Hello,

We make grippers and hands for robot arms and sell them through dealers, who fit them to collaborative arms and humanoids in laboratories and light assembly. Customers want to use tools and handles made for people. Please design a five-fingered right robotic hand with 21 joints. We expect to build 1,000 a year.

Each finger must spread sideways, and bend at its knuckle and its middle joint independently. The thumb must come across the palm to pinch with the index finger. Each fingertip has to press with 20 N on its pad, and the thumb with 15 N. The hand must also carry 20 kg, hung from four hooked fingers or lying on a level palm. A finger should go from straight to fully curled in 1.2 s or less, unloaded. We need touch sensing on all five tips.

The whole hand may be 280 mm long and weigh 1.35 kg. The palm may be 110 mm wide, not counting the thumb. Nothing may sit behind the arm's flange.

That flange is ISO 9409-1-40-4-M6: four M6 threads on a 40 mm circle, a 25 mm centring recess and a 6 mm dowel. Its centre is open, and one lead comes up through it with 24 V DC and CAN. The hand may draw 43 W. No wire may show outside, because it would snag. Use is indoors, dry, at room temperature, with no washing down.

Our dealers have small workshops. They must be able to change one damaged finger without taking out the thumb or the other fingers.

We have our own assembly room with mills and lathes. Around us are the usual suppliers: moulders, sheet metal shops, forges, foundries, printing bureaus, gear cutters, extruders, platers, heat treaters, stampers and electronics assemblers.

Regards,
Product management

---

**What a pinch and a 20 kg bag ask**

I take a finger of 97.5 mm from knuckle to tip, with its middle joint at 44 mm and its last joint at 73 mm. The pad's centre is at 88 mm, so 20 N there asks 20 x 88 = 1.76 N m of the knuckle. If the last joint follows the middle one at about 0.9 to 1, the middle drive must give 20 x (44 + 0.9 x 15) = 1.15 N m.

The bag puts 196 / 4 = 49 N on each finger. With the handle about 22 mm from the middle axis, that is 1.1 N m, and it comes with the finger hooked, where a linkage has least leverage.

**Motors in the palm, rods in the fingers**

Nothing may sit behind the flange, so every motor is in the hand. Tendons are the obvious way into a slim finger. At 1.1 N m on a pulley of 5 mm radius a tendon carries 220 N. A 1 mm wire rope would bend round only ten times its own diameter, which is too tight for a long life. Rigid links need no pulleys, and they push as well as pull. I choose links, worked by ball screws.

A motor for each of 21 joints would put a fourth drive behind every finger. Instead, a crossed link turns each last joint. That leaves sixteen motors: three for each finger and four for the thumb.

Three 10 mm motors abreast need over 30 mm a finger, or about 122 mm for four, and the palm may be 110. So two stand side by side, 10.2 mm apart, and the third lies behind them. The fingers then fit at a pitch of 20.5 mm. Motor and screw are in line: finger and drive together take 97.5 + 84.5 = 182 mm, which leaves 98 of the 280 mm for the thumb's drives and the boards.

**Two screws share each knuckle**

One motor for bending and one for spreading would be simpler to control. But a 20:1 motor on a 4 x 1 screw pushes with 150 N, and on a lever of 11.5 mm that is 1.73 N m, just short of the 1.76 asked. So both front screws pull on one cross shaft. Together they bend the knuckle with 2 x 150 x 11.5 mm = 3.45 N m. Moving oppositely, they swing it.

The knuckle's yoke is toughened 420 stainless. It swings ±13° on an 8 mm trunnion, and the finger bends on it to 72°, both against solid stops.

**Curling the finger**

The rear screw works a rod, a pair of rockers and a forked link to the middle joint. Its least lever, in the hook, is 4.7 mm. The 20:1 motor would give 150 x 4.7 = 0.7 N m, which is too little. From straight to fully curled the slider runs about 18 mm. At 60:1 the screw idles at 960 rpm, or 16 mm/s, so this would take 1.1 s and leave almost nothing of the 1.2 s for starting and stopping. At 42:1 the motor gives 290 N and 1.36 N m, and the same run takes 0.8 s at idle speed.

At the motor's current limit the load is 319 N. The nut of a 4 x 1 front screw bears about 420 N static, a margin of only 1.3. So this screw is 6 x 1, with a nut for about 940 N, on a 3 x 9 x 5 double-row bearing for about 900 N.

**A thumb that turns, swings and holds**

The thumb first turns about an axis square to the palm, then swings across it. At its longest reach, 131 mm from the turn axis, 15 N ask 1.97 N m. The 144:1 turn motor gives 0.119 N m. A single spur stage of 17:1 on a 12-tooth pinion of module 0.5 would need a wheel of 102 mm. A 50:1 worm needs one of 30 mm. Behind a spur pair of 22:18 it gives 0.119 x 50 x 22/18 = 7.3 N m, or about 2.4 N m after losses of two thirds. Its lead angle of 4.8° should also hold the thumb without current, since greased steel on bronze has a friction angle of about 6° at rest. Shaking can lower that, so it is to be tested; if the thumb creeps, the worm needs a smaller lead angle.

The swing has a 30:1 worm and 0.53 N m. That is enough, because the thumb presses in a plane only 4.5 mm beside this axis: 15 N put 0.07 N m on it.

The thumb's two bends have ball screws inside its first segment. The base gives 320 N x 6.8 mm = 2.2 N m, where 15 N at the very tip ask 1.7. The middle joint gives 1.37 N m, where 15 N on the pad ask about 0.9, and at the very tip about 1.3.

**Castings outside, tough steel in the linkage**

Phalanges, shells and most of the thumb are curved, thin and hollow. At 1,000 to 4,000 a year I make them as A356 investment castings, with pivots reamed afterwards, in jigs or on the mill. Milling them from solid would turn most of the metal into chips, and steel would weigh nearly three times as much.

Drive blocks, front sliders and thumb sliders have one constant section, so they are sawn off extruded aluminium and bored on the mill. The rear sliders carry a fork, and are cast in toughened 420 stainless. The frame is milled from 6061 plate. Flat links are laser cut from stainless sheet. The forked link, the yoke and the thumb's two drive links are of quenched and tempered 420. The worms are 420 steel too, on phosphor bronze wheels. Ribbed silicone pads are pressed in moulds.

Motors, ball screws, bearings, spherical eyes, PTFE-lined bushes, dowels and touch films are bought.

**Wrist, boards and leads**

A turned cup is bolted to the flange first. The hand's ring slides into it and six radial M2 screws hold it. Five round boards, 45.6 mm across, hang in the wrist: one controller and four drivers. The controller's converter is cooled through the cup's floor.

Each motor has one seven-core lead, 1.6 mm thick. Three of the thumb's motor leads and its flat touch lead pass through the 6.5 mm bore of its hollow turning spindle. Finger touch leads run inside the phalanges, close to the pivots.

**Building it, and changing a finger**

Each finger with its three drives is a module, built and tried alone. The thumb's base and turn drive go into the frame first. Then come the four modules, palm shell, thumb, boards, wrist ring and back shell. Pressing in the thumb's base needs a forked blade behind it, so that no force passes through the bearing balls.

Two M3 screws and two dowels hold a module. The screws are reached through 6 mm slots under the palm pad. To change a finger, the hand comes out of its cup, the back shell and wrist ring come off, and the palm pad is peeled away and replaced. Thumb, palm shell and the other fingers stay.

**Check against the brief**

- Length 280 mm: 250 mm with the spigot; to be checked again with the brakes asked for below.
- Palm 110 mm: met, under 98 mm over the pads.
- Mass 1.35 kg: about 1.2 kg before the brakes are added; to be checked again with them.
- Finger movements: met, with 12° of spread each way, 70° and 90°. A finger has its whole spread only if its neighbour gives way.
- Thumb to index finger: the ranges allow it; the meeting of the pads is to be tested.
- Fingertip 20 N: met by calculation, 1.36 N m against 1.15 at the middle joint.
- Thumb 15 N: met by calculation, 2.4 N m against 1.97 at the turn.
- 20 kg: the hooked joints have 1.36 N m against 1.1. On a level palm the load acts 85 mm above the frame's feet and puts about 470 N on each of two M2 screws, where one of class 8.8 bears about 1.2 kN. To be tested.
- Curl in 1.2 s: 0.8 s at idle speed; starting and stopping are to be tested.
- 24 V, 43 W: sixteen motors holding rated torque take 34 W, to which up to 1.7 W at 3.3 V and the converters' losses must be added. Nearly all of it becomes heat in the hand, so how long it can hold a full load must be worked out before release. The controller must slow the motors when moving under load would take more than the 43 W. To be tested.
- Flange, lead through its centre, nothing else behind it: met, with four holes for M6 on a 40 mm circle, a 24.98 mm spigot, a 6 mm dowel hole and an 18 mm bore for the lead.
- No wire outside: missed at the thumb. Three leads would show along the groove of its arm once it swings out, so a silicone strip is glued in over them, flush with the arm's back. They still show at both ends of the strip: where they leave the groove for the thumb's plate, and where they come down into it from under the thumb's cover. Before release a flexible boot must close each gap, the one at the plate through the whole swing of 76°; whether the thumb still swings and bends freely is to be tested. The other joints are open too; whether a lead shows or snags there is to be tested.
- Touch on five tips: provided, 6 x 12 cells each; to be tested.
- Changing one finger: met, at the price of a new palm pad.
- 1,000 a year: the processes suit it; not costed.

One weak spot I can't accept: ball screws back-drive, so the fingers drop their load when the supply is cut. Before release each of the fourteen motors on ball screws needs a brake that closes without current, with a way to free a caught hand, and length, mass, power, leads and plugs must be checked again with it. The model doesn't yet have these brakes or the way to free a caught hand, nor the two boots at the thumb.

I accept some others. Small plays at the pins add up toward the tip, with no springs to take them up. The joints are greased but not sealed. Homing the thumb's turn needs the thumb swung out by 25° first, or its cover meets the palm. The sizes and ratings of motors, spherical eyes, screws and their thrust bearings I don't accept yet: they are estimates that their makers must confirm before release, since the 20 N, the 15 N and the 20 kg rest on them.

design.py (build123d, millimetres) builds the pieces and their assembly, and ends with product, the parts list, where each made piece names the folder of its shop programs. Its other words: bodies: what moves as one, the first standing still; joins: how the copies of a body hold; joints: a tree, each at 0 in the pose drawn; stops: copies that meet at the end of a range; loops: pins that close a linkage; couples: gears, screws, belts and cables; cables: drawn only; order: each copy with the way it comes from, and how far; show: about six seconds of the product at work; stands: false if it is held, hung or bolted down; mounted: what a wall, door or bench holds; part_of: the larger machine; yearly: how many are made in a year; spec: the ratings, loads, sizes and flows of such a product; drives: what moves each axis; tools: tool points with their payload. Part 1 of 5:

FILE: design.py
"""Right hand with 21 joints: 16 brushless drives, 14 of them on ball screws and two on worms, and five coupled fingertips."""

import cmath
import math
from bisect import bisect
from collections import defaultdict, namedtuple
from functools import cache

from build123d import *


# ---- Fits and small parts
PIN = 2.0  # all link pins
PRESS, SNUG, RUN = -0.02, 0.01, 0.03  # reamed holes against a bought pin; the links' eyes are snug, and greased
SEAT, BOND = -0.01, 0.05  # bearing seats, and play for retaining compound
PITCH = {1.6: 0.35, 2: 0.4, 2.5: 0.45, 3: 0.5, 6: 1.0}
FINE = 0.5  # pitch of the ball nuts
LEAD_IN, CHAMFER, BLEND, SIDE_PLAY, LINK_PLAY = 0.3, 0.4, 0.5, 0.25, 0.15
END_PLAY, CAST_STOCK = 0.05, 0.5  # beside each flange of a bush; the faces that set it are cast with stock, and both cut from one zero
RIB_PITCH, RIB_GROOVE, RIB_DEPTH = 1.0, 0.35, 0.25  # pads of the digits
PALM_RIB_PITCH, BACK_RIB_PITCH = 1.4, 2.2
FILM = (7.0, 11.0, 0.2)  # touch array, 6 x 12 cells
LINER, LINER_FLANGE = 0.25, 0.9  # wall and flange of the PTFE-lined bushes, which a mandrel sizes once they are pressed in
BUSHES = {  # bore, length, flanged
    "Knuckle bush": (2.5, 2.7, True), "Cheek bush": (2.0, 2.1, True), "Tip bush": (2.0, 1.7, True),
    "Swing bush": (8.0, 3.5, True), "Guide bush": (3.0, 9.0, False), "Rear guide bush": (3.0, 8.0, False),
    "Thumb base bush": (4.0, 3.5, True), "Thumb ear bush": (3.0, 1.3, False),
    "Lower barrel bush": (4.0, 3.2, True), "Upper barrel bush": (3.0, 3.2, True)}

# ---- Ball screw drives
SCREW_D, SCREW_LEAD, JOURNAL_D, JOURNAL_FLAT = 4.0, 1.0, 3.0, 1.1
NUT_D, NUT_EARS, NUT_RING = 8.0, (3.0, 1.0), (9.4, 1.4)  # width and height of two ears; diameter and length of the ring at the other end
NUT_FLOAT, NUT_END_PLAY, GUIDE_PLAY = 0.1, 0.02, 0.04  # the nut finds the screw's axis in its slider, and rocks on its ears: only the rods guide
SCREW_FLATS, PILLAR_FLATS = (3.0, 1.5), (2.5, 1.2)  # for spanners: across, and length
SLIDER_R, SLIDER_LENGTH, GUIDE_D, GUIDE_EYE = 4.8, 9.0, 3.0, 2.5
GUIDE_OFFSET = (2.3, 6.3)  # from the screw's axis
THRUST_BEARING = (3.0, 7.0, 5.0)  # bore, outside, width
BEARING_LIP, LIP_BORE = 0.8, 5.8
LARGE_BEARING = (JOURNAL_D, 9.0, THRUST_BEARING[2])  # under the fingers' rear screws and both of the thumb's
REAR_SCREW_D, REAR_SCREW_FLATS, REAR_LIP_BORE = 6.0, 5.0, 7.0
REAR_NUT_D, REAR_RING_D, REAR_SLIDER_R, REAR_SLIDER_WEB = 10.0, 11.4, 5.8, 0.6  # the web thickens the slider's wall toward its fork
BASE_NUT_NOSE, MIDDLE_NUT_NOSE = 3 * SCREW_LEAD, SCREW_LEAD  # the thumb's nuts reach past their ears by one lead for each circuit of balls over three
COUPLING_D, COUPLING_LENGTH, TANG, TANG_DEPTH = 5.0, 5.2, 1.5, 2.0
BALL_D, BALL_WIDTH, RACE_D, RACE_WIDTH, BALL_EYE = 3.9, 2.8, 5.0, 1.5, 3.3
BALL_COLLAR = (3.6, 0.3)  # spreads the clamping force of a ball's screw

# ---- Gear motors. Each is pushed straight into a reamed seat; a cone-point screw in a dimple of its nose draws it home and clocks its lead
MOTOR_D, NOSE_D, NOSE_LENGTH, NOSE_SEAT, NOSE_GAP = 10.0, 8.0, 5.7, 4.2, 0.2  # the nose's end clamps the thrust bearing; the shoulder stands clear
REAR_NOSE_D = LARGE_BEARING[1] - SNUG  # it shares its bore with the bearing
SMALL_MOTOR_D, SMALL_NOSE_D, SMALL_NOSE = 8.0, 6.0, 3.2
SET_SCREW, SMALL_SET_SCREW, DIMPLE_OFFSET = (2.5, 5.0, 2.4), (1.6, 2.5, 1.6), 0.15  # thread, length, and height above the motor's shoulder
ENCODER_CAP, OUTLET = (4.0, 0.5), (1.8, 1.6, 2.8)  # length and step; width, depth and height of the notch in its rim, from which the lead leaves
Motor = namedtuple("Motor", "d gearhead rotor ratio stages grams")  # gearhead and rotor are lengths
MOTORS = {  # forces are at the slider, after the losses of screw, spur pair and guide; levers are the least of each range
    "Finger motor": Motor(MOTOR_D, 10, 16, 20, 2, 13),  # 150 N: two on the knuckle's 11.5 mm give 3.4 N m, and 1.9 N m sideways
    "Slow finger motor": Motor(MOTOR_D, 10, 16, 42, 2, 13.7),  # 290 N on the hooked middle joint's 4.7 mm give 1.36 N m
    "Thumb motor": Motor(SMALL_MOTOR_D, 8, 16, 48, 2, 8.5),  # 210 N on the middle joint's 6.5 mm give 1.37 N m; 0.54 N m behind the swing's worm, at 35 %
    "Slow thumb motor": Motor(SMALL_MOTOR_D, 11, 13, 100, 3, 8.5),  # 320 N on the base joint's 6.8 mm give 2.2 N m
    "Turn motor": Motor(SMALL_MOTOR_D, 11, 16, 144, 3, 9.4)}  # 2.4 N m behind the turn's worm
ROTOR_TORQUE, ROTOR_RPM, STAGE_YIELD = 1.43e-6, 57600, 0.895  # N m for each mm3 of motor: 1.8 mN m from 10 x 16, 1.15 from 8 x 16

# ---- Finger, drawn straight: origin in the knuckle, x across, y to the back, z along it; side views are (y, z)
KNUCKLE_Y, FINGER_PITCH, INDEX_X = 11.5, 20.5, 25.8
FINGERS = {  # height of the knuckle; side swing, base bend and middle bend as it stands
    "index": (143.5, 2.5, 1.0, 2.0), "middle": (150.0, 1.0, 2.0, 1.0), "ring": (146.0, -1.5, 2.0, 1.0), "little": (138.0, -9.0, 2.0, 1.0)}
SWING_RANGE, BASE_RANGE, MIDDLE_RANGE = 13, 72, 90  # the first two end on stops; 12 and 70 are used
CROSS_SHAFT, MIDDLE_PIVOT, TIP_PIVOT = (-10.5, 9.0), (0.5, 44.0), (-7.0, 73.0)
FORK_EYE, FORK_KNEE = (-6.5, 48.5), (-6.8, 37.0)
ROCKER_PIVOT, ROCKER_END = (-8.0, 15.0), (-1.7, 20.7)
TIP_ANCHOR, TIP_KNEE, TIP_CRANK = (-2.3, 41.2), (-1.7, 46.0), (-3.6, 70.2)  # the knee lets the touch lead pass the forked link's eye
CROSS_SHAFT_D, UPPER_BALL_X, LUG_R, LUG_X = 4.0, 6.9, 3.2, 4.9
KNUCKLE_LINK, KNUCKLE_LINK_T, INNER_ROD, INNER_ROD_T = 28.0, 2.0, 27.3, 1.5
LINK_T, LINK_EYE, TIP_LINK_EYE, LINK_WAIST, KNEE_WAIST, ROCKER_T = 2.5, 2.0, 1.8, 1.15, 1.3, 0.8
PRONG_X, ROCKER_X, FIRST_CHANNEL_X, CROTCH_Z = (1.5, 2.7), 2.8, 3.75, 37.5
FINGER_HALF, FINGER_BACK, FINGER_CORNER, PAD_T = 7.1, 5.0, 3.2, 1.1
CHANNEL_X, CHANNEL_BACK, SLOT_X, CHEEK_X, EAR_X = 3.6, 3.7, 1.4, 3.35, 5.5
FIRST_FRONT, FIRST_BRIDGE = -10.2, (-8.9, 18.5)
FLARE = (6.0, 18.0, 8.2, 8.6)  # from z, to z, half width and back at its foot
CHANNEL_KNEE = 18.8  # the channel's back flares below this, so that the inner rod's eye clears the touch lead
FIRST_SIDE = [(9, 6.6), (6.3, 5.6), (3.6, -4.2, 4), (-3.8, -4.2, 4), (-5.6, 4.6), (-11.3, 6.6), (-11.3, 32.5), (3.3, 43.2), (5.5, 43.9), (9, 43.9)]
FIRST_PAD_SIDE = [(-12, 15.5), (-3.3, 15.5, 1), (-3.3, 38.4), (-12, 32.0)]
LINK_RELIEF = [(-16, 0), (-6.3, 0), (-6.3, 13.3, 4), (-16, 13.3)]
SECOND_FRONT, SECOND_HALF, SECOND_BRIDGE, SECOND_POCKET_Z = -9.6, 7.0, -8.3, 62.3
EAR_ROOM = (-5.6, 3.0, 40, 50.2)  # in the second phalanx, for the ears of the first
SECOND_SIDE = [(6, 44.2), (3.3, 44.5), (-10.7, 56.3), (-10.7, 69.2), (-7, 72.8), (6, 72.8)]
SECOND_PAD_SIDE = [(-11.5, 57.0), (-3.3, 50.1), (-3.3, 70.0, 0.6), (-7.5, 70.0), (-11.5, 68.2)]
TIP_HUB_R, TIP_LUG_R, TIP_EAR_X, CAP_D, CAP_LENGTH, CAP_SOCKET = 2.1, 10.3, 5.1, 4.2, 2.2, (2.5, 0.6)
TIP_ROWS = [  # z, x0, x1, y0, y1, fullness in front and behind, widest line
    (73.2, -7.0, 7.0, -10.4, 5.0, 2.7, 3.6, -1), (80, -7.0, 7.0, -10.2, 4.9, 2.5, 3.4, -1), (87, -6.6, 6.6, -8.5, 4.7, 2.3, 3.0, -0.5), (91.8, -5.8, 5.8, -6.2, 4.4, 2.2, 2.6, 0),
    (95.1, -4.4, 4.4, -3.5, 3.8, 2, 2.3, 0.5), (96.8, -2.8, 2.8, -1.3, 2.8, 2, 2, 0.8), (97.5, -0.9, 0.9, 0.3, 1.6, 2, 2, 1)]
TIP_PAD_SIDE = [(-12, 77.8), (-2, 77.8, 3), (0.3, 91.4, 10), (5, 97.6), (5, 100), (-12, 100)]
TIP_CORE = [(0, 77), (-7.6, 77), (-7.6, 79), (-4.4, 90.5), (1.5, 92)]  # its slanted face carries the film
TIP_CORE_X, TIP_SLOT, NAIL_DEPTH, PAD_CENTRE = 3.7, (1.0, 75.6), 0.35, (-8.0, 88.0)
NAILS = {False: (81.5, 93.2), True: (95.0, 106.4)}  # from z, to z on a finger and on the thumb

# ---- Finger module in the palm; plan views are (x, y)
FRONT_SCREW, REAR_SCREW = (5.1, -6.0), (0.0, 7.6)
FRONT_GUIDE, REAR_GUIDE = (FRONT_SCREW[0] + GUIDE_OFFSET[0], FRONT_SCREW[1] + GUIDE_OFFSET[1]), (7.4, 5.7)
LOWER_BALL = (6.4, -14.5)
REAR_BALL_Y, REAR_BALL_RISE, REAR_FORK_ROOT = 1.0, 6.1, 1.0
MODULE_HALF, BASE_FRONT, BASE_TOP = 10.0, -14.5, -43.0
THRUST_Z = BASE_TOP - BEARING_LIP
MOTOR_Z = THRUST_Z - THRUST_BEARING[2] - NOSE_LENGTH
BASE_BOTTOM = MOTOR_Z + NOSE_GAP
BASE_SCREWS_Z, BASE_DOWEL, DOWEL_DEPTH, LEDGE_T = (-45.8, -51.7), (6.5, -46.5), 3.0, 5.5
SCREW_THREAD, GUIDE_LENGTH, GUIDE_TOP = 31.5, 40, -8.6
GUIDE_EDGE = 0.1  # the rods' ends stand on the shoulders of their holes
GUIDE_PRESS = -0.03  # against an h6 rod; these fits alone hold the knuckle's head to the block
HEAD_Z = (-11.8, -7.6)
EYE_R, EYE_LENGTH, EYE_FACE_R, EYE_HOOP = 5.5, 6.7, 5.1, (6.2, 3.0)  # radius and length of the hoop at the rear, where the trunnion pries
YOKE_X, YOKE_R, YOKE_ROOM, YOKE_BAR = (3.0, 5.3), 3.0, 4.3, (2.7, 4.7)
YOKE_TOE, SWING_STOP_X, SWING_STOP_Y = (-2.2, -4.5), (3.5, 4.8), 3.4  # the toes meet the first phalanx over this y of its underside
KNUCKLE_PIN = (2.5, 5)

# ---- Thumb base: origin where its two axes cross, y to the back, z along the swing axis
THUMB_BASE = (3.0, -22.0, 53.5)
THUMB_TURN, THUMB_SWING, THUMB_LEAN = 7.0, 5.0, 13.0
TURN_RANGE, THUMB_SWING_RANGE, THUMB_BASE_RANGE, THUMB_MIDDLE_RANGE = (-2, 58), (0, 76), (-44, 1), (0, 65)
PLATE_R, PLATE_FAN_R, PLATE_FAN, PLATE_DOME_R, PLATE_BACK, PLATE_STEP = 22.0, 29.0, (2, 118), 76.0, 7.0, 0.6
PLATE_SCOOP = [(7, -1), (25, 5.6), (30, 5.6), (30, -1)]
PLATE_SCREWS = [(-7.7, 8.6), (1.7, -16.4)]
PLATE_DOWELS = [(0.0, 16.5), (-5.0, -17.0)]  # with the milled seat they set the swing wheel to its worm
PLATE_LEAD_WAY, PLATE_SLEEVE = (6.2, 5.2), (4.0, 5.0, 4.0)
BARREL_R, BARREL_HALF, BARREL_CUTTER = 3.4, 4.9, 2.5
SWING_SHAFT_Z, SHAFT_FOOT, SHAFT_SEAT, SHAFT_TIP_D = (-10.0, 9.0), (5.0, 2.1), (4.0, 1.6), 3.0  # diameter and flat in the sector and in the wheel; the journals are round
CARRIER_R, CARRIER_BACK, CARRIER_FLOOR = 21.0, 18.5, 17.1
SPINDLE_D, SPINDLE_BORE, SPINDLE_MOUTH, WHEEL_SEAT_D, WHEEL_SEAT_FLAT = 12.0, 6.5, (9.8, 20.5), 10.0, 4.4
MOUTH_CHAMFER = (4.8, 1.3)  # on the side of the spindle's mouth where the leads come in: its radius, and its height above the axis
STOP_PIN, STOP_RADIUS, STOP_ANGLE = (3.0, 6), 19.5, 106  # pressed into the frame, flush with its back; it stands in a notch of the carrier and keeps the turn wheel on its worm
STOP_PLAY, TURN_OVERRUN = 0.2, 2  # round the pin in its notch, and degrees past each end of the range
TURN_STOPS = (TURN_RANGE[0] - TURN_OVERRUN, TURN_RANGE[1] + TURN_OVERRUN)
TURN_FLANGE = (19.5, 0.8)
TURN_BEARING, TURN_BOSS_R, TURN_BOSS_BACK, TURN_WHEEL_Y = (12.0, 18.0, 4.0), 11.0, 10.0, 14.8
WORM_MODULE, WORM_PITCH_D, WORM_LENGTH = 0.6, 7.2, 9.0  # 4.8 degrees of lead: it holds its load; greased for life
Wheel = namedtuple("Wheel", "teeth width span hub")  # a sector of a wheel with so many teeth
SWING_WHEEL, TURN_WHEEL = Wheel(30, 3.5, (54, 186), BARREL_R), Wheel(50, 4.2, (61.2, 162), 6.8)
WHEEL_ADDENDUM = 0.82  # long, so that the teeth keep their height at the sides of the throat
WORM_LEAD = math.pi * WORM_MODULE
WORM_ANGLE = math.degrees(math.atan(WORM_MODULE / WORM_PITCH_D))
WORM_BEARING, WORM_SPAN, WORM_COLLAR_D = (3.0, 10.0, 4.0), 8.5, 5.0
WORM_WALL = WORM_SPAN + WORM_BEARING[2]
KEEPER_PRELOAD = 0.05  # the outer bearing stands proud of its housing, and bends the keeper
WORM_FACE = WORM_WALL - KEEPER_PRELOAD
WORM_GUARD_T, WORM_GUARD_WRAP, WORM_GUARD_LEG = 0.3, 280, 0.4
WORM_GUARD_R, WORM_GUARD_HALF = (WORM_BEARING[1] - BOND) / 2, WORM_SPAN - 0.1
GEAR_MODULE, GEAR_TEETH, WORM_GEAR_TEETH, GEAR_WIDTH, GEAR_HUB, BACKLASH = 0.5, 18, 22, 2.5, (4.2, 1.5), 0.02
GEAR_CENTRES, WORM_GEAR_CENTRES = GEAR_MODULE * GEAR_TEETH, GEAR_MODULE * (GEAR_TEETH + WORM_GEAR_TEETH) / 2
GEAR_BORE = (JOURNAL_D + BOND, JOURNAL_FLAT)  # the flat drives, retaining compound takes out its play: no pressing force goes through a gearhead
TURN_MOTOR_ANGLE, KEEPER_RADIUS, KEEPER_BORE, KEEPER_T, KEEPER_EAR = 162, 7.7, 8.0, 0.8, 1.8
GUARD_GAP, GUARD_WALL, GUARD_FOOT, GUARD_SCREWS = 0.4, 0.8, 1.5, [(-16.1, -7.0), (-20.5, -7.0)]  # over the turn drive's spur gears
SECTOR_FRONT = [(-4, 9.3), (9, 8.6, 20), (19, 10.3), (29.6, -3.2, 3), (30.2, -9.3, 1), (12, -11.6, 40), (-6.5, -10.3, 0.8), (-6.5, -5.2), (-4, -5.2)]
SECTOR_PLAN = [(-6.5, -1.6), (24, -13.6, 6), (31, -13.6), (31, 4.6), (25, 4.6), (9, -0.4), (-6.5, -0.4)]
SECTOR_KNUCKLE_R, SECTOR_NOTCH, TONGUE_X = 3.7, (3.6, BARREL_HALF + SIDE_PLAY), 5.0
THUMB_PIVOT = (36.0, -4.5, -0.5)
Pivot = namedtuple("Pivot", "d half thread screw")  # a pin pressed right through; the screws in its ends only keep the bushes
BASE_PIN, MIDDLE_PIN, PIN_EDGE = Pivot(4.0, 8.9, 2.5, 4), Pivot(3.0, 8.6, 2, 3), 0.15

# ---- Thumb, drawn straight: origin in its base pivot, axes as for a finger
THUMB_MIDDLE_PIVOT, THUMB_TIP_PIVOT = (0.0, 52.0), (0.5, 84.5)
HORN, DRUM_PIN, PUSH_KNEE = (8.4, -1.8), (6.8, 47.7), (9.2, 41.0)  # the horn keeps a lever of 6.8 mm with the thumb wide open
THUMB_ANCHOR, THUMB_CRANK = (-3.8, 49.6), (3.8, 82.1)
THUMB_SCREW, THUMB_PIN_Y, THUMB_PINS_Z, THUMB_LINK_X, THUMB_LINK_T = (5.1, 2.5), 9.2, (17.0, 16.2), 0.3, 2.0
LINK_PIN_SHANK, LINK_PIN_HEAD, LINK_PIN_SINK = 4.6, (0.3, 0.15), 0.5  # cone and rim of the head, and the depth of its countersink in the link
THUMB_MOTOR = (THUMB_SCREW[0], THUMB_SCREW[1] - GEAR_CENTRES)
THUMB_GUIDE = (THUMB_SCREW[0] + GUIDE_OFFSET[0], THUMB_SCREW[1] + GUIDE_OFFSET[1])
SPINE_SCREW, THUMB_CABLE_WAY, DECK_SLEEVE = (2.0, -13.7), (0.0, -2.0), (2.7, 3.25, 13.0)
SHELF_Z, DECK_Z, RETAINER_T, ROOF_Z = (8.7, 10.5), (31.0, 36.8), 1.0, (41.2, 43.5)
SADDLE, MOTOR_WELL = (-4.4, 15.0), (8.3, 5.2)  # back and top of the block in which the motors' tails stand; diameter and floor of their wells
THUMB_STUD, STUD_NUT = (3.8, 5.3), (4.0, 1.0)  # M2 beyond the bearing: its nut clamps gear and inner ring against the screw's shoulder
THUMB_PLAN = (10.3, -16.2, 11.3, 8.5, 2.6)  # half width, front, back and their corners
COVER_HALF, COVER_BACK, COVER_CORNERS, COVER_WALL, COVER_RIM = 11.8, 12.9, (10.0, 4.0), 1.4, 0.8
COVER_FRONT, COVER_BOW, COVER_Z = -20.2, 640.0, (-8, 24, 56)  # its front curves back on this radius
COVER_SIDE = [(-22, 10.6), (-9, 2.0, 20), (0.2, -8.4, 5.6), (14, 3.4), (14, 54.0), (0, 47.6, 40), (-22, 46.0)]
HEEL_FRONT, HEEL_CORNER, HEEL_FACET = 4.6, (12.2, -5.0, 4), (6.6, 4.2)  # the facets run in to this half width, so far below the cover
HEEL_POCKET = [(0, -4.9), (11.2, -4.2, 2.6), (11.2, 6), (0, 6)]  # the horn swings here
COVER_PAD_SIDE = [(-23, 14.6), (-10.6, 16.4, 6), (-12.2, 43.0, 3), (-23, 44.0)]
COVER_PAD_INSET = (-0.6, 0.35)
COVER_SCREWS = [(-0.3, 8.1), (6.9, 4.7)]
THUMB_HALF, THUMB_EAR_R, THUMB_EAR_X, DRUM_R, DRUM_SPAN = 7.0, 7.2, (7.2, 9.6), 11.2, (-36, 48)
THUMB_MIDDLE_SIDE = [(-7.0, 53), (7.6, 53), (9.8, 82.0), (0, 82.0), (-7.2, 78.3), (-8.2, 63, 10)]
THUMB_TONGUE_R, THUMB_TONGUE_X = 7.4, 5.1
THUMB_BOSS_R, THUMB_BOSS_X, THUMB_LUG_X, BOSS_WAY = 2.2, 5.5, 3.15, (2.5, 2.7)  # the tip is milled for the tongue's bosses: cutter, and reach past the pivot
THUMB_SHOULDER = [(-12, 78.2), (7.4, 78.6, 6), (11, 83.6), (11, 95), (-12, 95)]
THUMB_PAD_SIDE = [(-11, 61.0), (-1.6, 62.0, 3), (-1.0, 77.3, 2), (-11, 76.0)]
THUMB_PAD_FRONT, THUMB_PAD_SLOPE, THUMB_PAD_Z = -9.6, 0.07, (60, 79)
THUMB_CHANNEL_Y, THUMB_BRIDGE_Z = (-5.4, 3.4), (59.5, 77.4)
HATCH_Z, HATCH_SCREW = (63.0, 80.0), (5.9, 70.8)
THUMB_TIP_ROWS = [
    (78, -7.3, 7.3, -8.6, 10.0, 5, 6, 1), (86, -7.3, 7.3, -8.6, 9.4, 4.6, 6, 1), (93, -7.3, 7.3, -8.2, 8.6, 3.2, 4.5, 1.5), (100, -7.1, 7.1, -6.4, 7.9, 2.2, 3.4, 2.5), (106, -6.3, 6.3, -3.1, 7.4, 2.1, 2.8, 3.5),
    (110, -4.7, 4.7, 0.4, 7.0, 2, 2.3, 4.2), (111.8, -2.9, 2.9, 2.6, 6.3, 2, 2, 4.6), (112.5, -0.9, 0.9, 4.1, 5.3, 2, 2, 4.7)]
THUMB_TIP_SIDE = [(-9.6, 92.2), (-4.6, 92.2), (-3.6, 79.0, 5), (7.0, 79.2, 5.5), (10.6, 85.4), (10.6, 115), (-9.6, 115)]
THUMB_TIP_PAD_SIDE = [(-10, 93.4), (-1.2, 94.4, 5), (2.4, 104.6, 8), (8, 110.2), (8, 115), (-10, 115)]
THUMB_TIP_CORE = [(3, 93), (-5.6, 93), (-5.6, 95), (0.0, 105.5), (4.5, 105.5)]

# ---- Palm and wrist; front views are (x, z)
WRIST_R, WRIST_SCREW_Z, WRIST_SCREWS, SHELL_WALL, SEAM = 29.5, 19.0, 6, 1.8, 0.1
PALM_ROWS = [  # z, x0, x1, y0, y1, fullness in front and behind, widest line, fullness behind the thumb
    (-4, -WRIST_R, WRIST_R, -WRIST_R, WRIST_R, 2, 2, 0, 2), (32, -WRIST_R, WRIST_R, -WRIST_R, WRIST_R, 2, 2, 0, 2),
    (36.5, -31.6, 29.9, -28.6, 29.3, 2.05, 2.05, 0.4, 2.05), (40.5, -38.8, 31.4, -26.4, 28.7, 2.2, 2.25, 1.8, 2.2),
    (45.5, -44.6, 34.6, -22.2, 28.7, 2.6, 2.75, 3.4, 2.4), (55, -48, 42, -17.6, 30.2, 3.4, 3.25, 5, 2.5),
    (70, -49.8, 45.8, -16.8, 30.4, 3.7, 3.4, 6, 2.5), (88, -50.7, 44.6, -16.2, 29.9, 3.9, 3.65, 6.5, 2.9),
    (105, -50.4, 41.8, -14.2, 29.1, 4.3, 4.15, 7, 3.7), (120, -50, 39.7, -12.4, 28.4, 5, 4.6, 7.3, 4.5),
    (135, -49.4, 38.8, -10.8, 27.9, 5.8, 5.1, 7.5, 5.1), (162, -48.4, 38.2, -9.6, 27.3, 5.8, 5.1, 7.5, 5.1)]
FRONT_RIM = [(-54, 126.6), (-44, 128.6), (-30, 132.3), (-14, 137), (3, 139.6), (18, 138.5), (32, 136.4), (43, 133.6)]
BACK_RIM = [(-54, 131), (-44, 141.3), (-30, 148.4), (-14, 154), (3, 156.6), (18, 155.5), (32, 150.3), (43, 138.5)]
RIM_RISE = (7.8, 16.0)  # y over which the rim climbs from the palm to the back
RING_CENTRE, RING_R, RING_SPAN = (5.0, 55.0), 33.5, (8, 236)
HOOD = [(0, -8), (RING_R, -8), (RING_R - 0.3, -18.1, 0.8), (29.8, -18.8, 2), (28.2, -20.7, 2), (13, -25.2, 60), (0, -25.2)]  # radius, y
HOOD_SCOOP = [(17, -23.5), (42, -9.5), (42, -30), (17, -30)]
THUMB_OPENING = [(0.4, 81.0, 1), (-1.6, 71.5, 14), (-13.4, 62, 14), (-13, 38.5, 15), (12, 35.6, 40), (31, 37, 7), (33.4, 52, 20), (31, 72, 22), (15, 83.4, 24)]
PALM_PAD = [(-45.4, 123.2, 6), (-18, 132, 60), (6, 135.8, 50), (33, 130.6, 7.5), (37.4, 104, 60), (38.6, 80), (5, 60), (-27.4, 52), (-28.4, 42, 4), (-39, 42.4, 7), (-45.6, 62, 50), (-46.8, 92, 200)]
PALM_RIB_CENTRE, PALM_RIB_RADII, PAD_BORDER = (12.0, 15.0), (52, 124), 1.6
BACK_PADS = {  # front view and side view, on the thumb's side and on the little finger's
    1: ([(26.2, 58.6, 4.5), (55, 68.5), (55, 121), (26.2, 128.2, 3)], [(40, 52), (13.5, 66, 8), (14, 90, 80), (19, 113, 60), (22.5, 126, 3), (40, 140)]),
    -1: ([(-34.6, 60.8, 3.5), (-60, 72), (-60, 114.4), (-34.6, 123.6, 3.5)], [(40, 52), (17, 68, 8), (17, 92, 150), (20.4, 118, 6), (40, 134)])}
BACK_RIB_SLOPE, PAD_INSET = 35, (-0.6, 0.4)
EDGE_SCREW, FOOT_SCREW = (3.6, 115.0), (3.4, 32.0)  # y, z on the little finger's and the thumb's side
TABS = [(-53, -45.9, EDGE_SCREW[1]), (39.2, 47, 90.0)]  # x0, x1, z
NECK_SCOOP = (52.6, -36, 36.0, 24.0)  # under the thumb's heel: radius and angle of its centre, z, its own radius
WRIST_RUN_OUT = [(20, 30), (WRIST_R - 0.15, 30), (WRIST_R - 0.15, 54), (20, 54)]  # the wrist's round runs up into the back, and leaves an arched crease
CUP_R, CUP_BORE, CUP_FLOOR, CUP_RIM = 27.6, 51.2, 6.2, 24.0  # the cup is bolted to the arm first; the hand's ring slides in, and the six radial screws hold it
SKIRT_BORE, SKIRT_END, FRAME_FOOT, RING_SEAT = 46.4, 8.0, 30.0, 26.0
RING_GAP, RING_FILLET, RING_RELIEF = 10.3, 1.0, (14.5, 28.0)  # the relief (y, z) begins well behind the gaps: the collar is nowhere under 4 high
FLANGE_PCD, FLANGE_SPIGOT, FLANGE_DOWEL, FLANGE_BOLT = 40.0, (24.98, 2.4), 6.0, (6.6, 10.5, 2.4)  # tool side of ISO 9409-1-40-4-M6, for the arm's DIN 7984 screws
INLET_BORE, SUPPLY_D, SUPPLY_WIRE_D, SUPPLY_BEND = 18.0, 4.0, 1.1, 12.0  # the supply lead comes up through the arm's flange or adapter plate
LEAD_GROOVE, JACKET_END = (5.0, 1.2, 20.0), 16.5  # width, floor and end of its groove in the cup's floor
CLAMP_SCREW, CLAMP_R, CLAMP_T, CLAMP_SQUEEZE = (4.4, 13.5), 2.3, 1.0, 0.5
FRAME_Y, FRAME_RIB_Y, FOOT_BOLT, FOOT_DOWEL, FOOT_TOP, FOOT_X, RIB_X = (-3.0, 0.0), 10.0, (23.9, 7.3), (25.4, -1.5), 35.0, 17.7, 20.6
FRAME_WEB = [(-26.5, FRAME_FOOT), (26.5, FRAME_FOOT), (26.5, 38, 4), (35, 56, 6), (35, 80), (-44, 80), (-44, 58, 6), (-39, 47, 4), (-26.5, 42, 4)]
FRAME_RIBS = [[(-RIB_X, FRAME_FOOT), (-RIB_X, 80), (-27.2, 80), (-27.2, 45, 4), (-25.4, 40, 4), (-25.4, FRAME_FOOT)],  # from the feet to the ledge, round the thumb's carrier and its motor
              [(RIB_X, FRAME_FOOT), (25.4, FRAME_FOOT), (25.4, 37.4, 4), (32.6, 54, 6), (32.6, 80), (27, 80), (27, 47.6, 18), (RIB_X, 37.6, 6)]]
PALM_BOSS_Z, PALM_BOSS_R, PALM_BOSS_FLOOR, PALM_STAY = 91.0, 3.4, 3.0, (1.8, 122.0)  # bosses and ribs between the fingers stand the palm on the frame
SERVICE_SLOT = 6.0  # under the palm pad: a finger's two screws come out with the palm shell and the thumb in place

# ---- Boards in the wrist
BOARD_D, BOARD_FLAT, BOARD_T, BOARD_GAP, DRIVER_BOARDS = 45.6, 7.5, 0.8, 3.5, 4
BOARD_Z = FRAME_FOOT - (DRIVER_BOARDS + 1) * (BOARD_T + BOARD_GAP)
BOARD_POSTS = [(-19.5, -1.5), (19.5, -1.5), (0.0, -19.3)]  # the first two hang the stack under the frame
MOTOR_SOCKETS_X, MOTOR_WAYS = [10.9 * (k - 1.5) for k in range(4)], 7
TOUCH_SOCKETS_X = [6.0 * (k - 2) for k in range(5)]
SOCKET, SOCKET_Y, PLUG_GRIP = (4.3, 2.9), 7.0, 1.4  # depth and height of JST SH side-entry sockets
FLAT_SOCKET, FLAT_LEAD = (4.0, 3.2, 1.0), 2.5  # width, depth and height of a Hirose FH34 socket; width of its lead
STACK_AT, STACK_SIZE, STACK_TONGUE = (-8.0, -12.6), (11.2, 3.8), (10.0, 2.6)
INLET, INLET_Y, INLET_PLUG, INLET_PITCH = (11.2, 6.1, 2.0), 6.6, (8.6, 4.0, 1.6), 1.5  # width, depth and height of a Molex Pico-Lock socket, its mouth, and its plug
HEAT_PAD = (9.2, 16.4, -7.4, 2.6)  # x0, x1, y0, y1: between the converter and the cup's floor


# ======== Sketches and features

ADD, CUT, KEEP = Mode.ADD, Mode.SUBTRACT, Mode.INTERSECT
X, Y, Z = Vector(1, 0, 0), Vector(0, 1, 0), Vector(0, 0, 1)
SIDES = (1, -1)
Bore = namedtuple("Bore", "kind at along d depth drill drill_depth lead flat")


def uv(point):
    return point.real, point.imag


def polar(radius, angle, centre=(0, 0)):
    return uv(complex(*centre) + cmath.rect(radius, math.radians(angle)))


def swung(p, pivot, angle):
    return uv(complex(*pivot) + (complex(*p) - complex(*pivot)) * cmath.rect(1, math.radians(angle)))


def outline(corners):
    """A sketch through corners (u, v) or (u, v, radius)."""
    if sum(a[0] * b[1] - a[1] * b[0] for a, b in zip(corners, corners[1:] + corners[:1])) < 0:
        corners = corners[::-1]
    points, ends, edges = [complex(*c[:2]) for c in corners], [], []
    for k, (corner, p) in enumerate(zip(corners, points)):
        a, b = ((q - p) / abs(q - p) for q in (points[k - 1], points[(k + 1) % len(points)]))
        radius, half = (corner[2] if len(corner) > 2 else 0), abs(cmath.phase(a / b)) / 2
        reach = radius / math.tan(half)
        ends.append((p + a * reach, p + b * reach))
        if radius:
            crown = p + (a + b) / abs(a + b) * radius * (1 / math.sin(half) - 1)
            edges.append(Edge.make_three_point_arc(uv(ends[-1][0]), uv(crown), uv(ends[-1][1])))
    edges += [Edge.make_line(uv(a[1]), uv(b[0])) for a, b in zip(ends, ends[1:] + ends[:1]) if abs(a[1] - b[0]) > 1e-6]
    face = Face(Wire(edges))
    return face if face.normal_at().Z > 0 else -face


def disc(centre, radius):
    return Face(Wire.make_circle(radius, Plane(origin=(*centre, 0))))


def box(u0, u1, v0, v1, radius=0):
    return outline([(u0, v0, radius), (u1, v0, radius), (u1, v1, radius), (u0, v1, radius)])


def rounded(half, front, back, front_radius, back_radius, inset=0):
    """The section of a digit."""
    x, y0, y1, r0, r1 = half - inset, front + inset, back - inset, max(front_radius - inset, 0), max(back_radius - inset, 0)
    return outline([(-x, y0, r0), (x, y0, r0), (x, y1, r1), (-x, y1, r1)])


def merged(*faces):
    return faces[0].fuse(*faces[1:]).clean().face()


def lever(*circles):
    """Circles (centre, radius), each joined to the next by their tangents."""
    faces = []
    for (a, ra), (b, rb) in zip(circles, circles[1:]):
        a, b = complex(*a), complex(*b)
        way = (b - a) / abs(b - a)
        left, right = (way * cmath.exp(1j * s * math.acos((ra - rb) / abs(b - a))) for s in SIDES)
        faces.append(Face(Wire([Edge.make_line(uv(a + ra * right), uv(b + rb * right)), Edge.make_three_point_arc(uv(b + rb * right), uv(b + rb * way), uv(b + rb * left)),
                                Edge.make_line(uv(b + rb * left), uv(a + ra * left)), Edge.make_three_point_arc(uv(a + ra * left), uv(a - ra * way), uv(a + ra * right))])))
    return merged(*faces) if len(faces) > 1 else faces[0]


def link_shape(*points, eye=LINK_EYE, waist=LINK_WAIST):
    """Two eyes and the shank between them, which may have a knee."""
    return merged(disc(points[0], eye), lever(*((p, waist) for p in points)), disc(points[-1], eye))


def fan(centre, radius, start, end):
    rim = [polar(radius, a, centre) for a in (start, (start + end) / 2, end)]
    return Face(Wire([Edge.make_line(centre, rim[0]), Edge.make_three_point_arc(*rim), Edge.make_line(rim[2], centre)]))


def d_shape(d, flat):
    """A round with one flat, toward +u."""
    return (disc((0, 0), d / 2) - box(flat, d, -d, d)).face()


def hexagon(across_flats):
    return outline([polar(across_flats / math.sqrt(3), 60 * k) for k in range(6)])


def teeth(module, count, turn=0.0, lift=0.0, addendum=None):
    """An involute wheel of 20 degrees, with a tooth on +u; lift: how much less deep the hob goes."""
    pitch, pressure = module * count / 2, math.radians(20)
    base, root, tip = pitch * math.cos(pressure), pitch - 1.25 * module + lift, pitch + (addendum or module)
    involute = lambda r: math.tan(math.acos(min(base / r, 1))) - math.acos(min(base / r, 1))
    half = lambda r: math.degrees((math.pi * module / 2 + 2 * lift * math.tan(pressure) - BACKLASH) / (2 * pitch) + involute(pitch) - involute(r))
    foot = max(base, root + 0.25 * module)
    flank, edges = (foot, (foot + tip) / 2, tip), []
    for k in range(count):
        a = turn + 360 * k / count
        up, down = ([polar(r, a + s * half(r)) for r in (root, *flank)] for s in (-1, 1))
        edges += [Edge.make_line(*up[:2]), Edge.make_three_point_arc(*up[1:]), Edge.make_line(up[3], down[3]), Edge.make_three_point_arc(*down[:0:-1]),
                  Edge.make_line(down[1], down[0]), Edge.make_line(down[0], polar(root, a + 360 / count - half(root)))]
    return Face(Wire(edges))


def side_prism(sketch, x0=-30, x1=30):
    return Solid.extrude(Plane.YZ.offset(x0) * sketch, X * (x1 - x0))


def front_prism(sketch, y0, y1):
    return Solid.extrude(Plane.XZ.offset(-y0) * sketch, Y * (y1 - y0))


def plan_prism(sketch, z0, z1):
    return Solid.extrude(Plane.XY.offset(z0) * sketch, Z * (z1 - z0))


def across(sketch, x0=-30, x1=30, mode=ADD):
    """Extrudes a side view (y, z) along x."""
    extrude(Plane.YZ.offset(x0) * sketch, x1 - x0, dir=X, mode=mode)


def cheeks(sketch, x0, x1, mode=ADD):
    """The same on both sides."""
    across(sketch, x0, x1, mode)
    across(sketch, -x1, -x0, mode)


def deep(sketch, y0, y1, mode=ADD):
    """Extrudes a front view (x, z) along y."""
    extrude(Plane.XZ.offset(-y0) * sketch, y1 - y0, dir=Y, mode=mode)


def upright(sketch, z0, z1, mode=ADD):
    """Extrudes a plan view (x, y) along z."""
    extrude(Plane.XY.offset(z0) * sketch, z1 - z0, dir=Z, mode=mode)


def turned(profile, mode=ADD):
    """Revolves a half section (radius, z)."""
    revolve(Plane.XZ * outline(profile), Axis.Z, mode=mode)


def sleeve(bore, d, z0, z1, edge=0.0):
    rim = [(d / 2 - edge, z0), (d / 2, z0 + edge), (d / 2, z1 - edge), (d / 2 - edge, z1)] if edge else [(d / 2, z0), (d / 2, z1)]
    turned([(bore / 2, z0), *rim, (bore / 2, z1)])


def flats(across_flats, z0, z1):
    """Cuts two flats on a round that stands on the z axis."""
    cheeks(box(-10, 10, z0, z1), across_flats / 2, 10, CUT)


def bush_seat(bore):
    return bore + 2 * LINER + SEAT


def broached(d, flat, fit=PRESS):
    """The bore that is pressed on a seat with a flat; a turned seat takes twice the fit of a ground one."""
    return d + fit, flat + fit / 2


def drilled(at, along, d, depth, flat=False, lead=0):
    return Bore("drill", Vector(at), along, d, depth, d, depth, lead, flat)


def reamed(at, along, d, depth, lead=0, drill=None, drill_depth=None, flat=False):
    return Bore("ream", Vector(at), along, d, depth, drill or round(d - 0.2, 1), drill_depth or depth + 0.6, lead, flat)


def tapped(at, along, d, depth, pitch=None, drill_depth=None, flat=False):
    pitch = pitch or PITCH[d]
    return Bore("tap", Vector(at), along, d, depth, d - pitch, drill_depth or depth + 2 * pitch, 0, flat)


def holes(bores):
    """Cuts each hole with its lead-in, its pilot and the drill's point."""
    for b in bores:
        r, pilot = b.d / 2, b.drill / 2
        mouth = [(r + b.lead, 0), (r, b.lead)] if b.lead else [(r, 0)]
        profile = [(0, 0), *mouth, (r, b.depth), (pilot, b.depth), (pilot, b.drill_depth), (0, b.drill_depth + (0 if b.flat else 0.6 * pilot))]
        profile = [p for k, p in enumerate(profile) if math.dist(p, profile[k - 1]) > 1e-6]
        revolve(Plane(b.at, z_dir=b.along) * (Plane.XZ * outline(profile)), Axis(b.at, b.along), mode=CUT)


def eased(rows, step):
    """Rows at even steps along curves that pass through the given ones and never overshoot them."""
    spans = [math.hypot(b[0] - a[0], max(abs(v - u) for u, v in zip(a[1:5], b[1:5]))) for a, b in zip(rows, rows[1:])]
    rates = [[(v - u) / h for u, v in zip(a, b)] for a, b, h in zip(rows, rows[1:], spans)]
    slopes = [rates[0], *([2 * p * q / (p + q) if p * q > 0 else 0 for p, q in zip(a, b)] for a, b in zip(rates, rates[1:])), rates[-1]]
    count, out = round(sum(spans) / step), []
    for i in range(count + 1):
        s, k = i * sum(spans) / count, 0
        while k < len(spans) - 1 and s > spans[k]:
            s, k = s - spans[k], k + 1
        t, h = s / spans[k], spans[k]
        out.append([(1 + 2 * t) * (1 - t) ** 2 * a + t * (1 - t) ** 2 * h * p + t * t * (3 - 2 * t) * b + t * t * (t - 1) * h * q for a, b, p, q in zip(rows[k], rows[k + 1], slopes[k], slopes[k + 1])])
    return out


@cache
def fine_rows(rows):
    return eased(rows, 0.25)

def row_at(rows, z):
    fine = fine_rows(rows)
    k = bisect(fine, z, key=lambda row: row[0])
    t = (z - fine[k - 1][0]) / (fine[k][0] - fine[k - 1][0])
    return [a + (b - a) * t for a, b in zip(fine[k - 1], fine[k])]


def girth(row, count, seam):
    """Points round one row, from the angle of the seam on."""
    z, x0, x1, y0, y1, n_front, n_back, mid, *n_thumb = row
    points = []
    for k in range(count):
        c, s = polar(1, seam + 360 * k / count)
        n, high = (n_thumb[0] if n_thumb and c > 0 else n_back, y1 - mid) if s > 0 else (n_front, mid - y0)
        r = (abs(c) ** n + abs(s) ** n) ** (-1 / n)
        points.append(Vector((x0 + x1) / 2 + (x1 - x0) / 2 * r * c, mid + high * r * s, z))
    return points


def skin(rows, step, count, inset=0.0, seam=90):
    """A smooth solid through rows, or the one that lies inset below its surface."""
    net = [girth(row, count, seam) for row in eased(rows, step)]
    wires = []
    for i, ring in enumerate(net):
        points = []
        for k, p in enumerate(ring):
            rise = net[i + 1][k] - net[i - 1][k] if 0 < i < len(net) - 1 else Z
            points.append(p - (ring[(k + 1) % count] - ring[k - 1]).cross(rise).normalized() * inset)
        wires.append(Wire([Edge.make_spline(points, periodic=True, parameters=list(range(count + 1)))]))
    return Solid.make_loft(wires)


def steps(start, end, pitch):
    return [start + k * pitch for k in range(int((end - start) / pitch) + 1)]


def ribs(z0, z1, edge, floor):
    """Cuts level grooves into a pad, in front of y = edge and down to the section floor(z)."""
    extrude([Plane.XY.offset(z) * f for z in steps(z0, z1, RIB_PITCH) for f in (box(-15, 15, -25, edge) - floor(z)).faces()], RIB_GROOVE, dir=Z, mode=CUT, clean=False)


# ======== Finger

FIRST_HOLES = [reamed((9, 0, 0), -X, bush_seat(KNUCKLE_PIN[0]), 18), reamed((LUG_X, *CROSS_SHAFT), -X, CROSS_SHAFT_D, 2 * LUG_X + 1),
               *(reamed((8, *p), -X, PIN + PRESS, 16.5) for p in (ROCKER_PIVOT, MIDDLE_PIVOT, TIP_ANCHOR))]


def pad_section(half, front, inset=0.0):
    return rounded(half + 0.2, front - PAD_T, 10, FINGER_CORNER + 0.4, 0, inset)


def pad_seat(half, front, side):
    """Sets the phalanx back where its pad lies."""
    add(side_prism(outline(side)) - plan_prism(pad_section(half, front, PAD_T), 0, 80), mode=CUT)


def first_phalanx_blank(stock=0.0):
    z0, z1, half, back = FLARE
    section = rounded(FINGER_HALF, FIRST_FRONT, FINGER_BACK, FINGER_CORNER, FINGER_CORNER)
    foot = rounded(half, FIRST_FRONT, back, FINGER_CORNER, FINGER_CORNER)
    wall = FINGER_BACK - CHANNEL_BACK
    with BuildPart() as part:
        loft([Plane.XY.offset(z) * s for z, s in ((-5, foot), (z0, foot), (z1, section), (45, section))], ruled=True)
        across(outline(FIRST_SIDE), mode=KEEP)
        across(lever((CROSS_SHAFT, LUG_R), ((-7.2, 11.5), 2.8)), -LUG_X, LUG_X)
        cheeks(outline(LINK_RELIEF), LUG_X, 10, CUT)
        pad_seat(FINGER_HALF, FIRST_FRONT, [*FIRST_PAD_SIDE[:2], (FIRST_PAD_SIDE[2][0], 45), (-12, 45)])
        cheeks(lever((MIDDLE_PIVOT, 2.3), ((-0.6, 37), 3.3), (TIP_ANCHOR, 2.3), (MIDDLE_PIVOT, 2.3)), CHANNEL_X, EAR_X)
        channel = [(-15, -6), (back - wall, -6), (back - wall, z0), (CHANNEL_BACK, CHANNEL_KNEE), (CHANNEL_BACK, 50), (FIRST_BRIDGE[0], 50), FIRST_BRIDGE, (-15, FIRST_BRIDGE[1])]
        across(outline(channel), -FIRST_CHANNEL_X, FIRST_CHANNEL_X, CUT)
        across(box(-10, 10, -6, YOKE_ROOM), stock - YOKE_X[1] - SIDE_PLAY, YOKE_X[1] + SIDE_PLAY - stock, CUT)
    return part.part


def make_first_phalanx():
    with BuildPart() as part:
        add(first_phalanx_blank())
        holes(FIRST_HOLES)
    return part.part


SECOND_HOLES = [reamed((4, *MIDDLE_PIVOT), -X, bush_seat(PIN), 8), reamed((4, *FORK_EYE), -X, PIN + PRESS, 8), reamed((6, *TIP_PIVOT), -X, bush_seat(PIN), 12)]


def second_phalanx_blank():
    with BuildPart() as part:
        upright(rounded(SECOND_HALF, SECOND_FRONT, FINGER_BACK, FINGER_CORNER, FINGER_CORNER), 40, 75)
        across(outline(SECOND_SIDE), mode=KEEP)
        pad_seat(SECOND_HALF, SECOND_FRONT, [(-12, 44), (SECOND_PAD_SIDE[1][0], 44), *SECOND_PAD_SIDE[2:]])
        cheeks(box(*EAR_ROOM), CHEEK_X, EAR_X + SIDE_PLAY, CUT)
        across(lever((MIDDLE_PIVOT, 2.1), ((1.8, 50), 2.1)), -CHEEK_X, CHEEK_X)
        across(lever((FORK_EYE, 2.3), ((-5.2, 55), 3.0)), -CHEEK_X, CHEEK_X)
        cheeks(disc(TIP_PIVOT, TIP_HUB_R + 0.3), TIP_EAR_X, 10, CUT)
        cheeks(disc(TIP_PIVOT, TIP_HUB_R), CHANNEL_X, TIP_EAR_X)
        across(outline([(SECOND_BRIDGE, SECOND_POCKET_Z), (CHANNEL_BACK, SECOND_POCKET_Z), (CHANNEL_BACK, 80), (-12, 80), (-12, 68), (SECOND_BRIDGE, 68)]), -CHANNEL_X, CHANNEL_X, CUT)
        across(outline([(-12, 40), (CHANNEL_BACK, 40), (CHANNEL_BACK, 65), (SECOND_BRIDGE, 65), (SECOND_BRIDGE, 56), (-12, 56)]), -SLOT_X, SLOT_X, CUT)
    return part.part


def make_second_phalanx():
    with BuildPart() as part:
        add(second_phalanx_blank())
        holes(SECOND_HOLES)
    return part.part


@cache
def tip_skin(thumb=False, inset=0.0):
    return skin(THUMB_TIP_ROWS if thumb else TIP_ROWS, 1.8, 24, inset)


def tip_floor(rows, z):
    """The section of a tip at the bottom of its grooves."""
    _, x0, x1, y0, *rest = row_at(tuple(rows), z + RIB_GROOVE)
    return Face(Wire([Edge.make_spline(girth((0, x0 + RIB_DEPTH, x1 - RIB_DEPTH, y0 + RIB_DEPTH, *rest), 16, 90), periodic=True)]))


def nail(thumb):
    """An oval, seen from the back."""
    z0, z1 = NAILS[thumb]
    return front_prism(lever(((0, z0 + 4.2), 4.2), ((0, z1 - 3.2), 3.2)), 4 if thumb else 1, 25)


def lead_slot(core):
    """Open to the front, below the film: its flat lead is laid in before the pad goes on."""
    y, z = core[2]
    return side_prism(outline([(-12, z - 5), (y + 3.4, z - 5), (y + 3.4, z - 3), (y + 1, z), (-12, z)]), -SLOT_X, SLOT_X)


FINGERTIP_HOLES = [reamed((4, *p), -X, PIN + PRESS, 8) for p in (TIP_PIVOT, TIP_CRANK)]


def fingertip_blank():
    with BuildPart() as part:
        add(tip_skin())
        across(outline(TIP_PAD_SIDE), mode=CUT)
        add(nail(False) - tip_skin(False, NAIL_DEPTH), mode=CUT)
        across(outline(TIP_CORE), -TIP_CORE_X, TIP_CORE_X)
        across(merged(disc(TIP_PIVOT, TIP_HUB_R + 0.3), outline([(-7, 70), (-7, 74.6), (-12, 77.2), (-12, 70)])), mode=CUT)
        across(merged(fan(TIP_PIVOT, TIP_LUG_R, -72, 14), lever((TIP_PIVOT, TIP_HUB_R), ((-6.2, 75.4), 1.6))), -CHEEK_X, CHEEK_X)
        across(outline([(-12, 60), (TIP_SLOT[0], 60), (TIP_SLOT[0], TIP_PIVOT[1]), (-4, TIP_SLOT[1]), (-12, TIP_SLOT[1])]), -SLOT_X, SLOT_X, CUT)
        add(lead_slot(TIP_CORE), mode=CUT)
    return part.part


def make_fingertip():
    with BuildPart() as part:
        add(fingertip_blank())
        holes(FINGERTIP_HOLES)
    return part.part


def film_place(core):
    """On the slanted face of a tip's core."""
    a, b = Vector(0, *core[2]), Vector(0, *core[3])
    return Plane((a + b) / 2, X, X.cross(b - a)).location


def make_touch_film():
    with BuildPart() as part:
        upright(box(-FILM[0] / 2, FILM[0] / 2, -FILM[1] / 2, FILM[1] / 2), 0, FILM[2])
    return part.part


def core_room(core):
    """The pocket of a tip's pad, over the core and its film."""
    slope = math.dist(core[2], core[3]) / (core[3][1] - core[2][1])
    across(outline([core[0], *((y - FILM[2] * slope, z) for y, z in core[1:4]), core[4]]), -TIP_CORE_X, TIP_CORE_X, CUT)


def make_tip_pad():
    with BuildPart() as part:
        add(tip_skin())
        across(outline(TIP_PAD_SIDE), mode=KEEP)
        core_room(TIP_CORE)
        ribs(79, 93.5, -2.6, lambda z: tip_floor(TIP_ROWS, z))
    return part.part


def finger_pad(half, front, side, z0, z1):
    with BuildPart() as part:
        upright(pad_section(half, front) - pad_section(half, front, PAD_T), 0, 80)
        across(outline(side), mode=KEEP)
        ribs(z0, z1, side[1][0] - 0.8, lambda z: pad_section(half, front, RIB_DEPTH))
    return part.part


def make_first_pad():
    return finger_pad(FINGER_HALF, FIRST_FRONT, FIRST_PAD_SIDE, 16.5, 32)


def make_second_pad():
    return finger_pad(SECOND_HALF, SECOND_FRONT, SECOND_PAD_SIDE, 57.4, 68)


def flat_link(shape, thickness, bores):
    with BuildPart() as part:
        upright(shape, -thickness / 2, thickness / 2)
        holes(bores)
    return part.part


def eyes(thickness, *sizes):
    return [reamed((*p, thickness / 2), -Z, d, thickness + 0.5) for p, d in sizes]


def slider_link(side, *points):
    """A link on one of the thumb's sliders: its first eye is countersunk, from the middle of the thumb, for the head of its pin."""
    ends = ((points[0], LINK_PIN_SINK), (points[-1], 0))
    return link_shape(*points), THUMB_LINK_T, [reamed((*p, -side * THUMB_LINK_T / 2), Z * side, PIN + SNUG, THUMB_LINK_T + 0.5, sink) for p, sink in ends]


@cache
def flat_links():
    """Outline, thickness and eyes of each link that is cut from sheet."""
    length, run = KNUCKLE_LINK, PIN + SNUG
    half = [(0, 2.3), (length - 12, 2.3, 8), (length - 7, 1.4, 6), (length - 2, 2.4)]
    blade = merged(disc((0, 0), BALL_EYE), outline([*half, *((p[0], -p[1], *p[2:]) for p in half[::-1])]), disc((length, 0), BALL_EYE))
    plain = lambda thickness, *p, eye=LINK_EYE: (link_shape(*p, eye=eye), thickness, eyes(thickness, (p[0], run), (p[-1], run)))
    return {
        "knuckle link": (blade, KNUCKLE_LINK_T, eyes(KNUCKLE_LINK_T, *(((u, 0), RACE_D + PRESS) for u in (0, length)))),
        "inner rod": (link_shape((0, 0), (INNER_ROD, 0), eye=BALL_EYE, waist=1.3), INNER_ROD_T, eyes(INNER_ROD_T, *(((u, 0), RACE_D + PRESS) for u in (0, INNER_ROD)))),
        "rocker": (lever((ROCKER_PIVOT, LINK_EYE), (ROCKER_END, LINK_EYE)), ROCKER_T, eyes(ROCKER_T, (ROCKER_PIVOT, run), (ROCKER_END, PIN + PRESS))),
        "tip link": plain(LINK_T, TIP_ANCHOR, TIP_KNEE, TIP_CRANK, eye=TIP_LINK_EYE),
        "thumb base link": slider_link(1, (THUMB_PIN_Y, THUMB_PINS_Z[0]), HORN),
        "thumb push link": slider_link(-1, (THUMB_PIN_Y, THUMB_PINS_Z[1]), PUSH_KNEE, DRUM_PIN),
        "thumb tip link": plain(THUMB_LINK_T, THUMB_ANCHOR, THUMB_CRANK),
    }


def make_knuckle_link():
    return flat_link(*flat_links()["knuckle link"])


def make_inner_rod():
    return flat_link(*flat_links()["inner rod"])


def make_rocker():
    return flat_link(*flat_links()["rocker"])


def make_tip_link():
    return flat_link(*flat_links()["tip link"])


FORKED_LINK_HOLES = [reamed((3, *p), -X, PIN + RUN, 6.5) for p in (FORK_EYE, ROCKER_END)]  # with room for what the quench moves


def forked_link_blank():
    inner, outer = PRONG_X
    half = [(outer, 10), (outer, CROTCH_Z + 1.6, 2), (LINK_T / 2, CROTCH_Z + 3.4, 1.5), (LINK_T / 2, 55)]
    with BuildPart() as part:
        across(link_shape(FORK_EYE, FORK_KNEE, ROCKER_END, waist=KNEE_WAIST), -outer, outer)
        deep(outline([*half, *((-p[0], *p[1:]) for p in half[::-1])]), -15, 10, KEEP)
        deep(lever(((0, 10), inner), ((0, CROTCH_Z), inner)), -15, 10, CUT)
    return part.part


def make_forked_link():
    with BuildPart() as part:
        add(forked_link_blank())
        holes(FORKED_LINK_HOLES)
    return part.part


BALL_SEAT = BALL_WIDTH / 2 + BALL_COLLAR[1]
CROSS_SHAFT_HALF, CROSS_SHAFT_EDGE = UPPER_BALL_X - BALL_SEAT, (CROSS_SHAFT_D - BALL_COLLAR[0]) / 2


def make_cross_shaft():
    with BuildPart() as part:
        sleeve(2, CROSS_SHAFT_D - PRESS, -CROSS_SHAFT_HALF, CROSS_SHAFT_HALF, CROSS_SHAFT_EDGE)  # tapped M2 right through
    return part.part


def make_pin_cap():
    with BuildPart() as part:
        sleeve(PIN + PRESS, CAP_D, 0, CAP_LENGTH, LEAD_IN)
        upright(hexagon(CAP_SOCKET[0]), CAP_LENGTH - CAP_SOCKET[1], CAP_LENGTH, CUT)
    return part.part


HEAD_Y = (YOKE_BAR[1] + SIDE_PLAY, YOKE_BAR[1] + SIDE_PLAY + EYE_LENGTH)
TRUNNION_R, TRUNNION_END = BUSHES["Swing bush"][0] / 2, HEAD_Y[1] + SIDE_PLAY
YOKE_HOLES = [reamed((YOKE_X[1], 0, 0), -X, KNUCKLE_PIN[0] + PRESS, 11.2), tapped((0, TRUNNION_END, 0), -Y, 3, 6, drill_depth=6.6)]


def yoke_blank(stock=0.0):  # the trunnion takes the pull of all three links: 350 N at a fingertip's 20 N, or 50 MPa on its bushes
    inner, outer = YOKE_X[0], YOKE_X[1] + stock
    shoulder = YOKE_BAR[1] + stock
    heel, toe = (swung((y, YOKE_ROOM), (0, 0), BASE_RANGE) for y in YOKE_TOE)
    with BuildPart() as part:
        across(outline([(toe[0] + 0.4, -YOKE_R), (shoulder, -YOKE_R), (shoulder, YOKE_R), (-YOKE_R, YOKE_R, YOKE_R), (-YOKE_R, -0.3), heel, toe]), -outer, outer)
        upright(box(-inner, inner, -8, YOKE_BAR[0], 0.8), -5, 5, CUT)
        deep(disc((0, 0), TRUNNION_R + stock), YOKE_BAR[1], TRUNNION_END + stock)
    return part.part


def make_yoke():
    with BuildPart() as part:
        add(yoke_blank())
        holes(YOKE_HOLES)
    return part.part


SWING_CAP = [(0, 1.0), (2.6, 1.0), (4.7, 0.4), (4.7, 0), (1.15, 0), (1.15, -2), (1.5, -2), (1.5, -4.9), (1.2, -5.2), (0, -5.2)]
SWING_CAP_SLOT = (1.0, 0.45)


def make_swing_cap():
    width, depth = SWING_CAP_SLOT
    with BuildPart() as part:
        turned(SWING_CAP)
        across(box(-width / 2, width / 2, SWING_CAP[0][1] - depth, 2), mode=CUT)
    return part.part


def both(point):
    return [(s * point[0], *point[1:]) for s in SIDES]


FINGER_SCREWS = [*both(FRONT_SCREW), REAR_SCREW]
FINGER_GUIDES = [*both(FRONT_GUIDE), *both(REAR_GUIDE)]
KNUCKLE_HEAD_HOLES = [*(reamed((*p, HEAD_Z[0]), Z, GUIDE_D + GUIDE_PRESS, GUIDE_TOP - HEAD_Z[0], 0.2, 2.4, 5) for p in FINGER_GUIDES),
                      reamed((0, HEAD_Y[1], 0), -Y, bush_seat(2 * TRUNNION_R), EYE_LENGTH + 1, 0.2)]
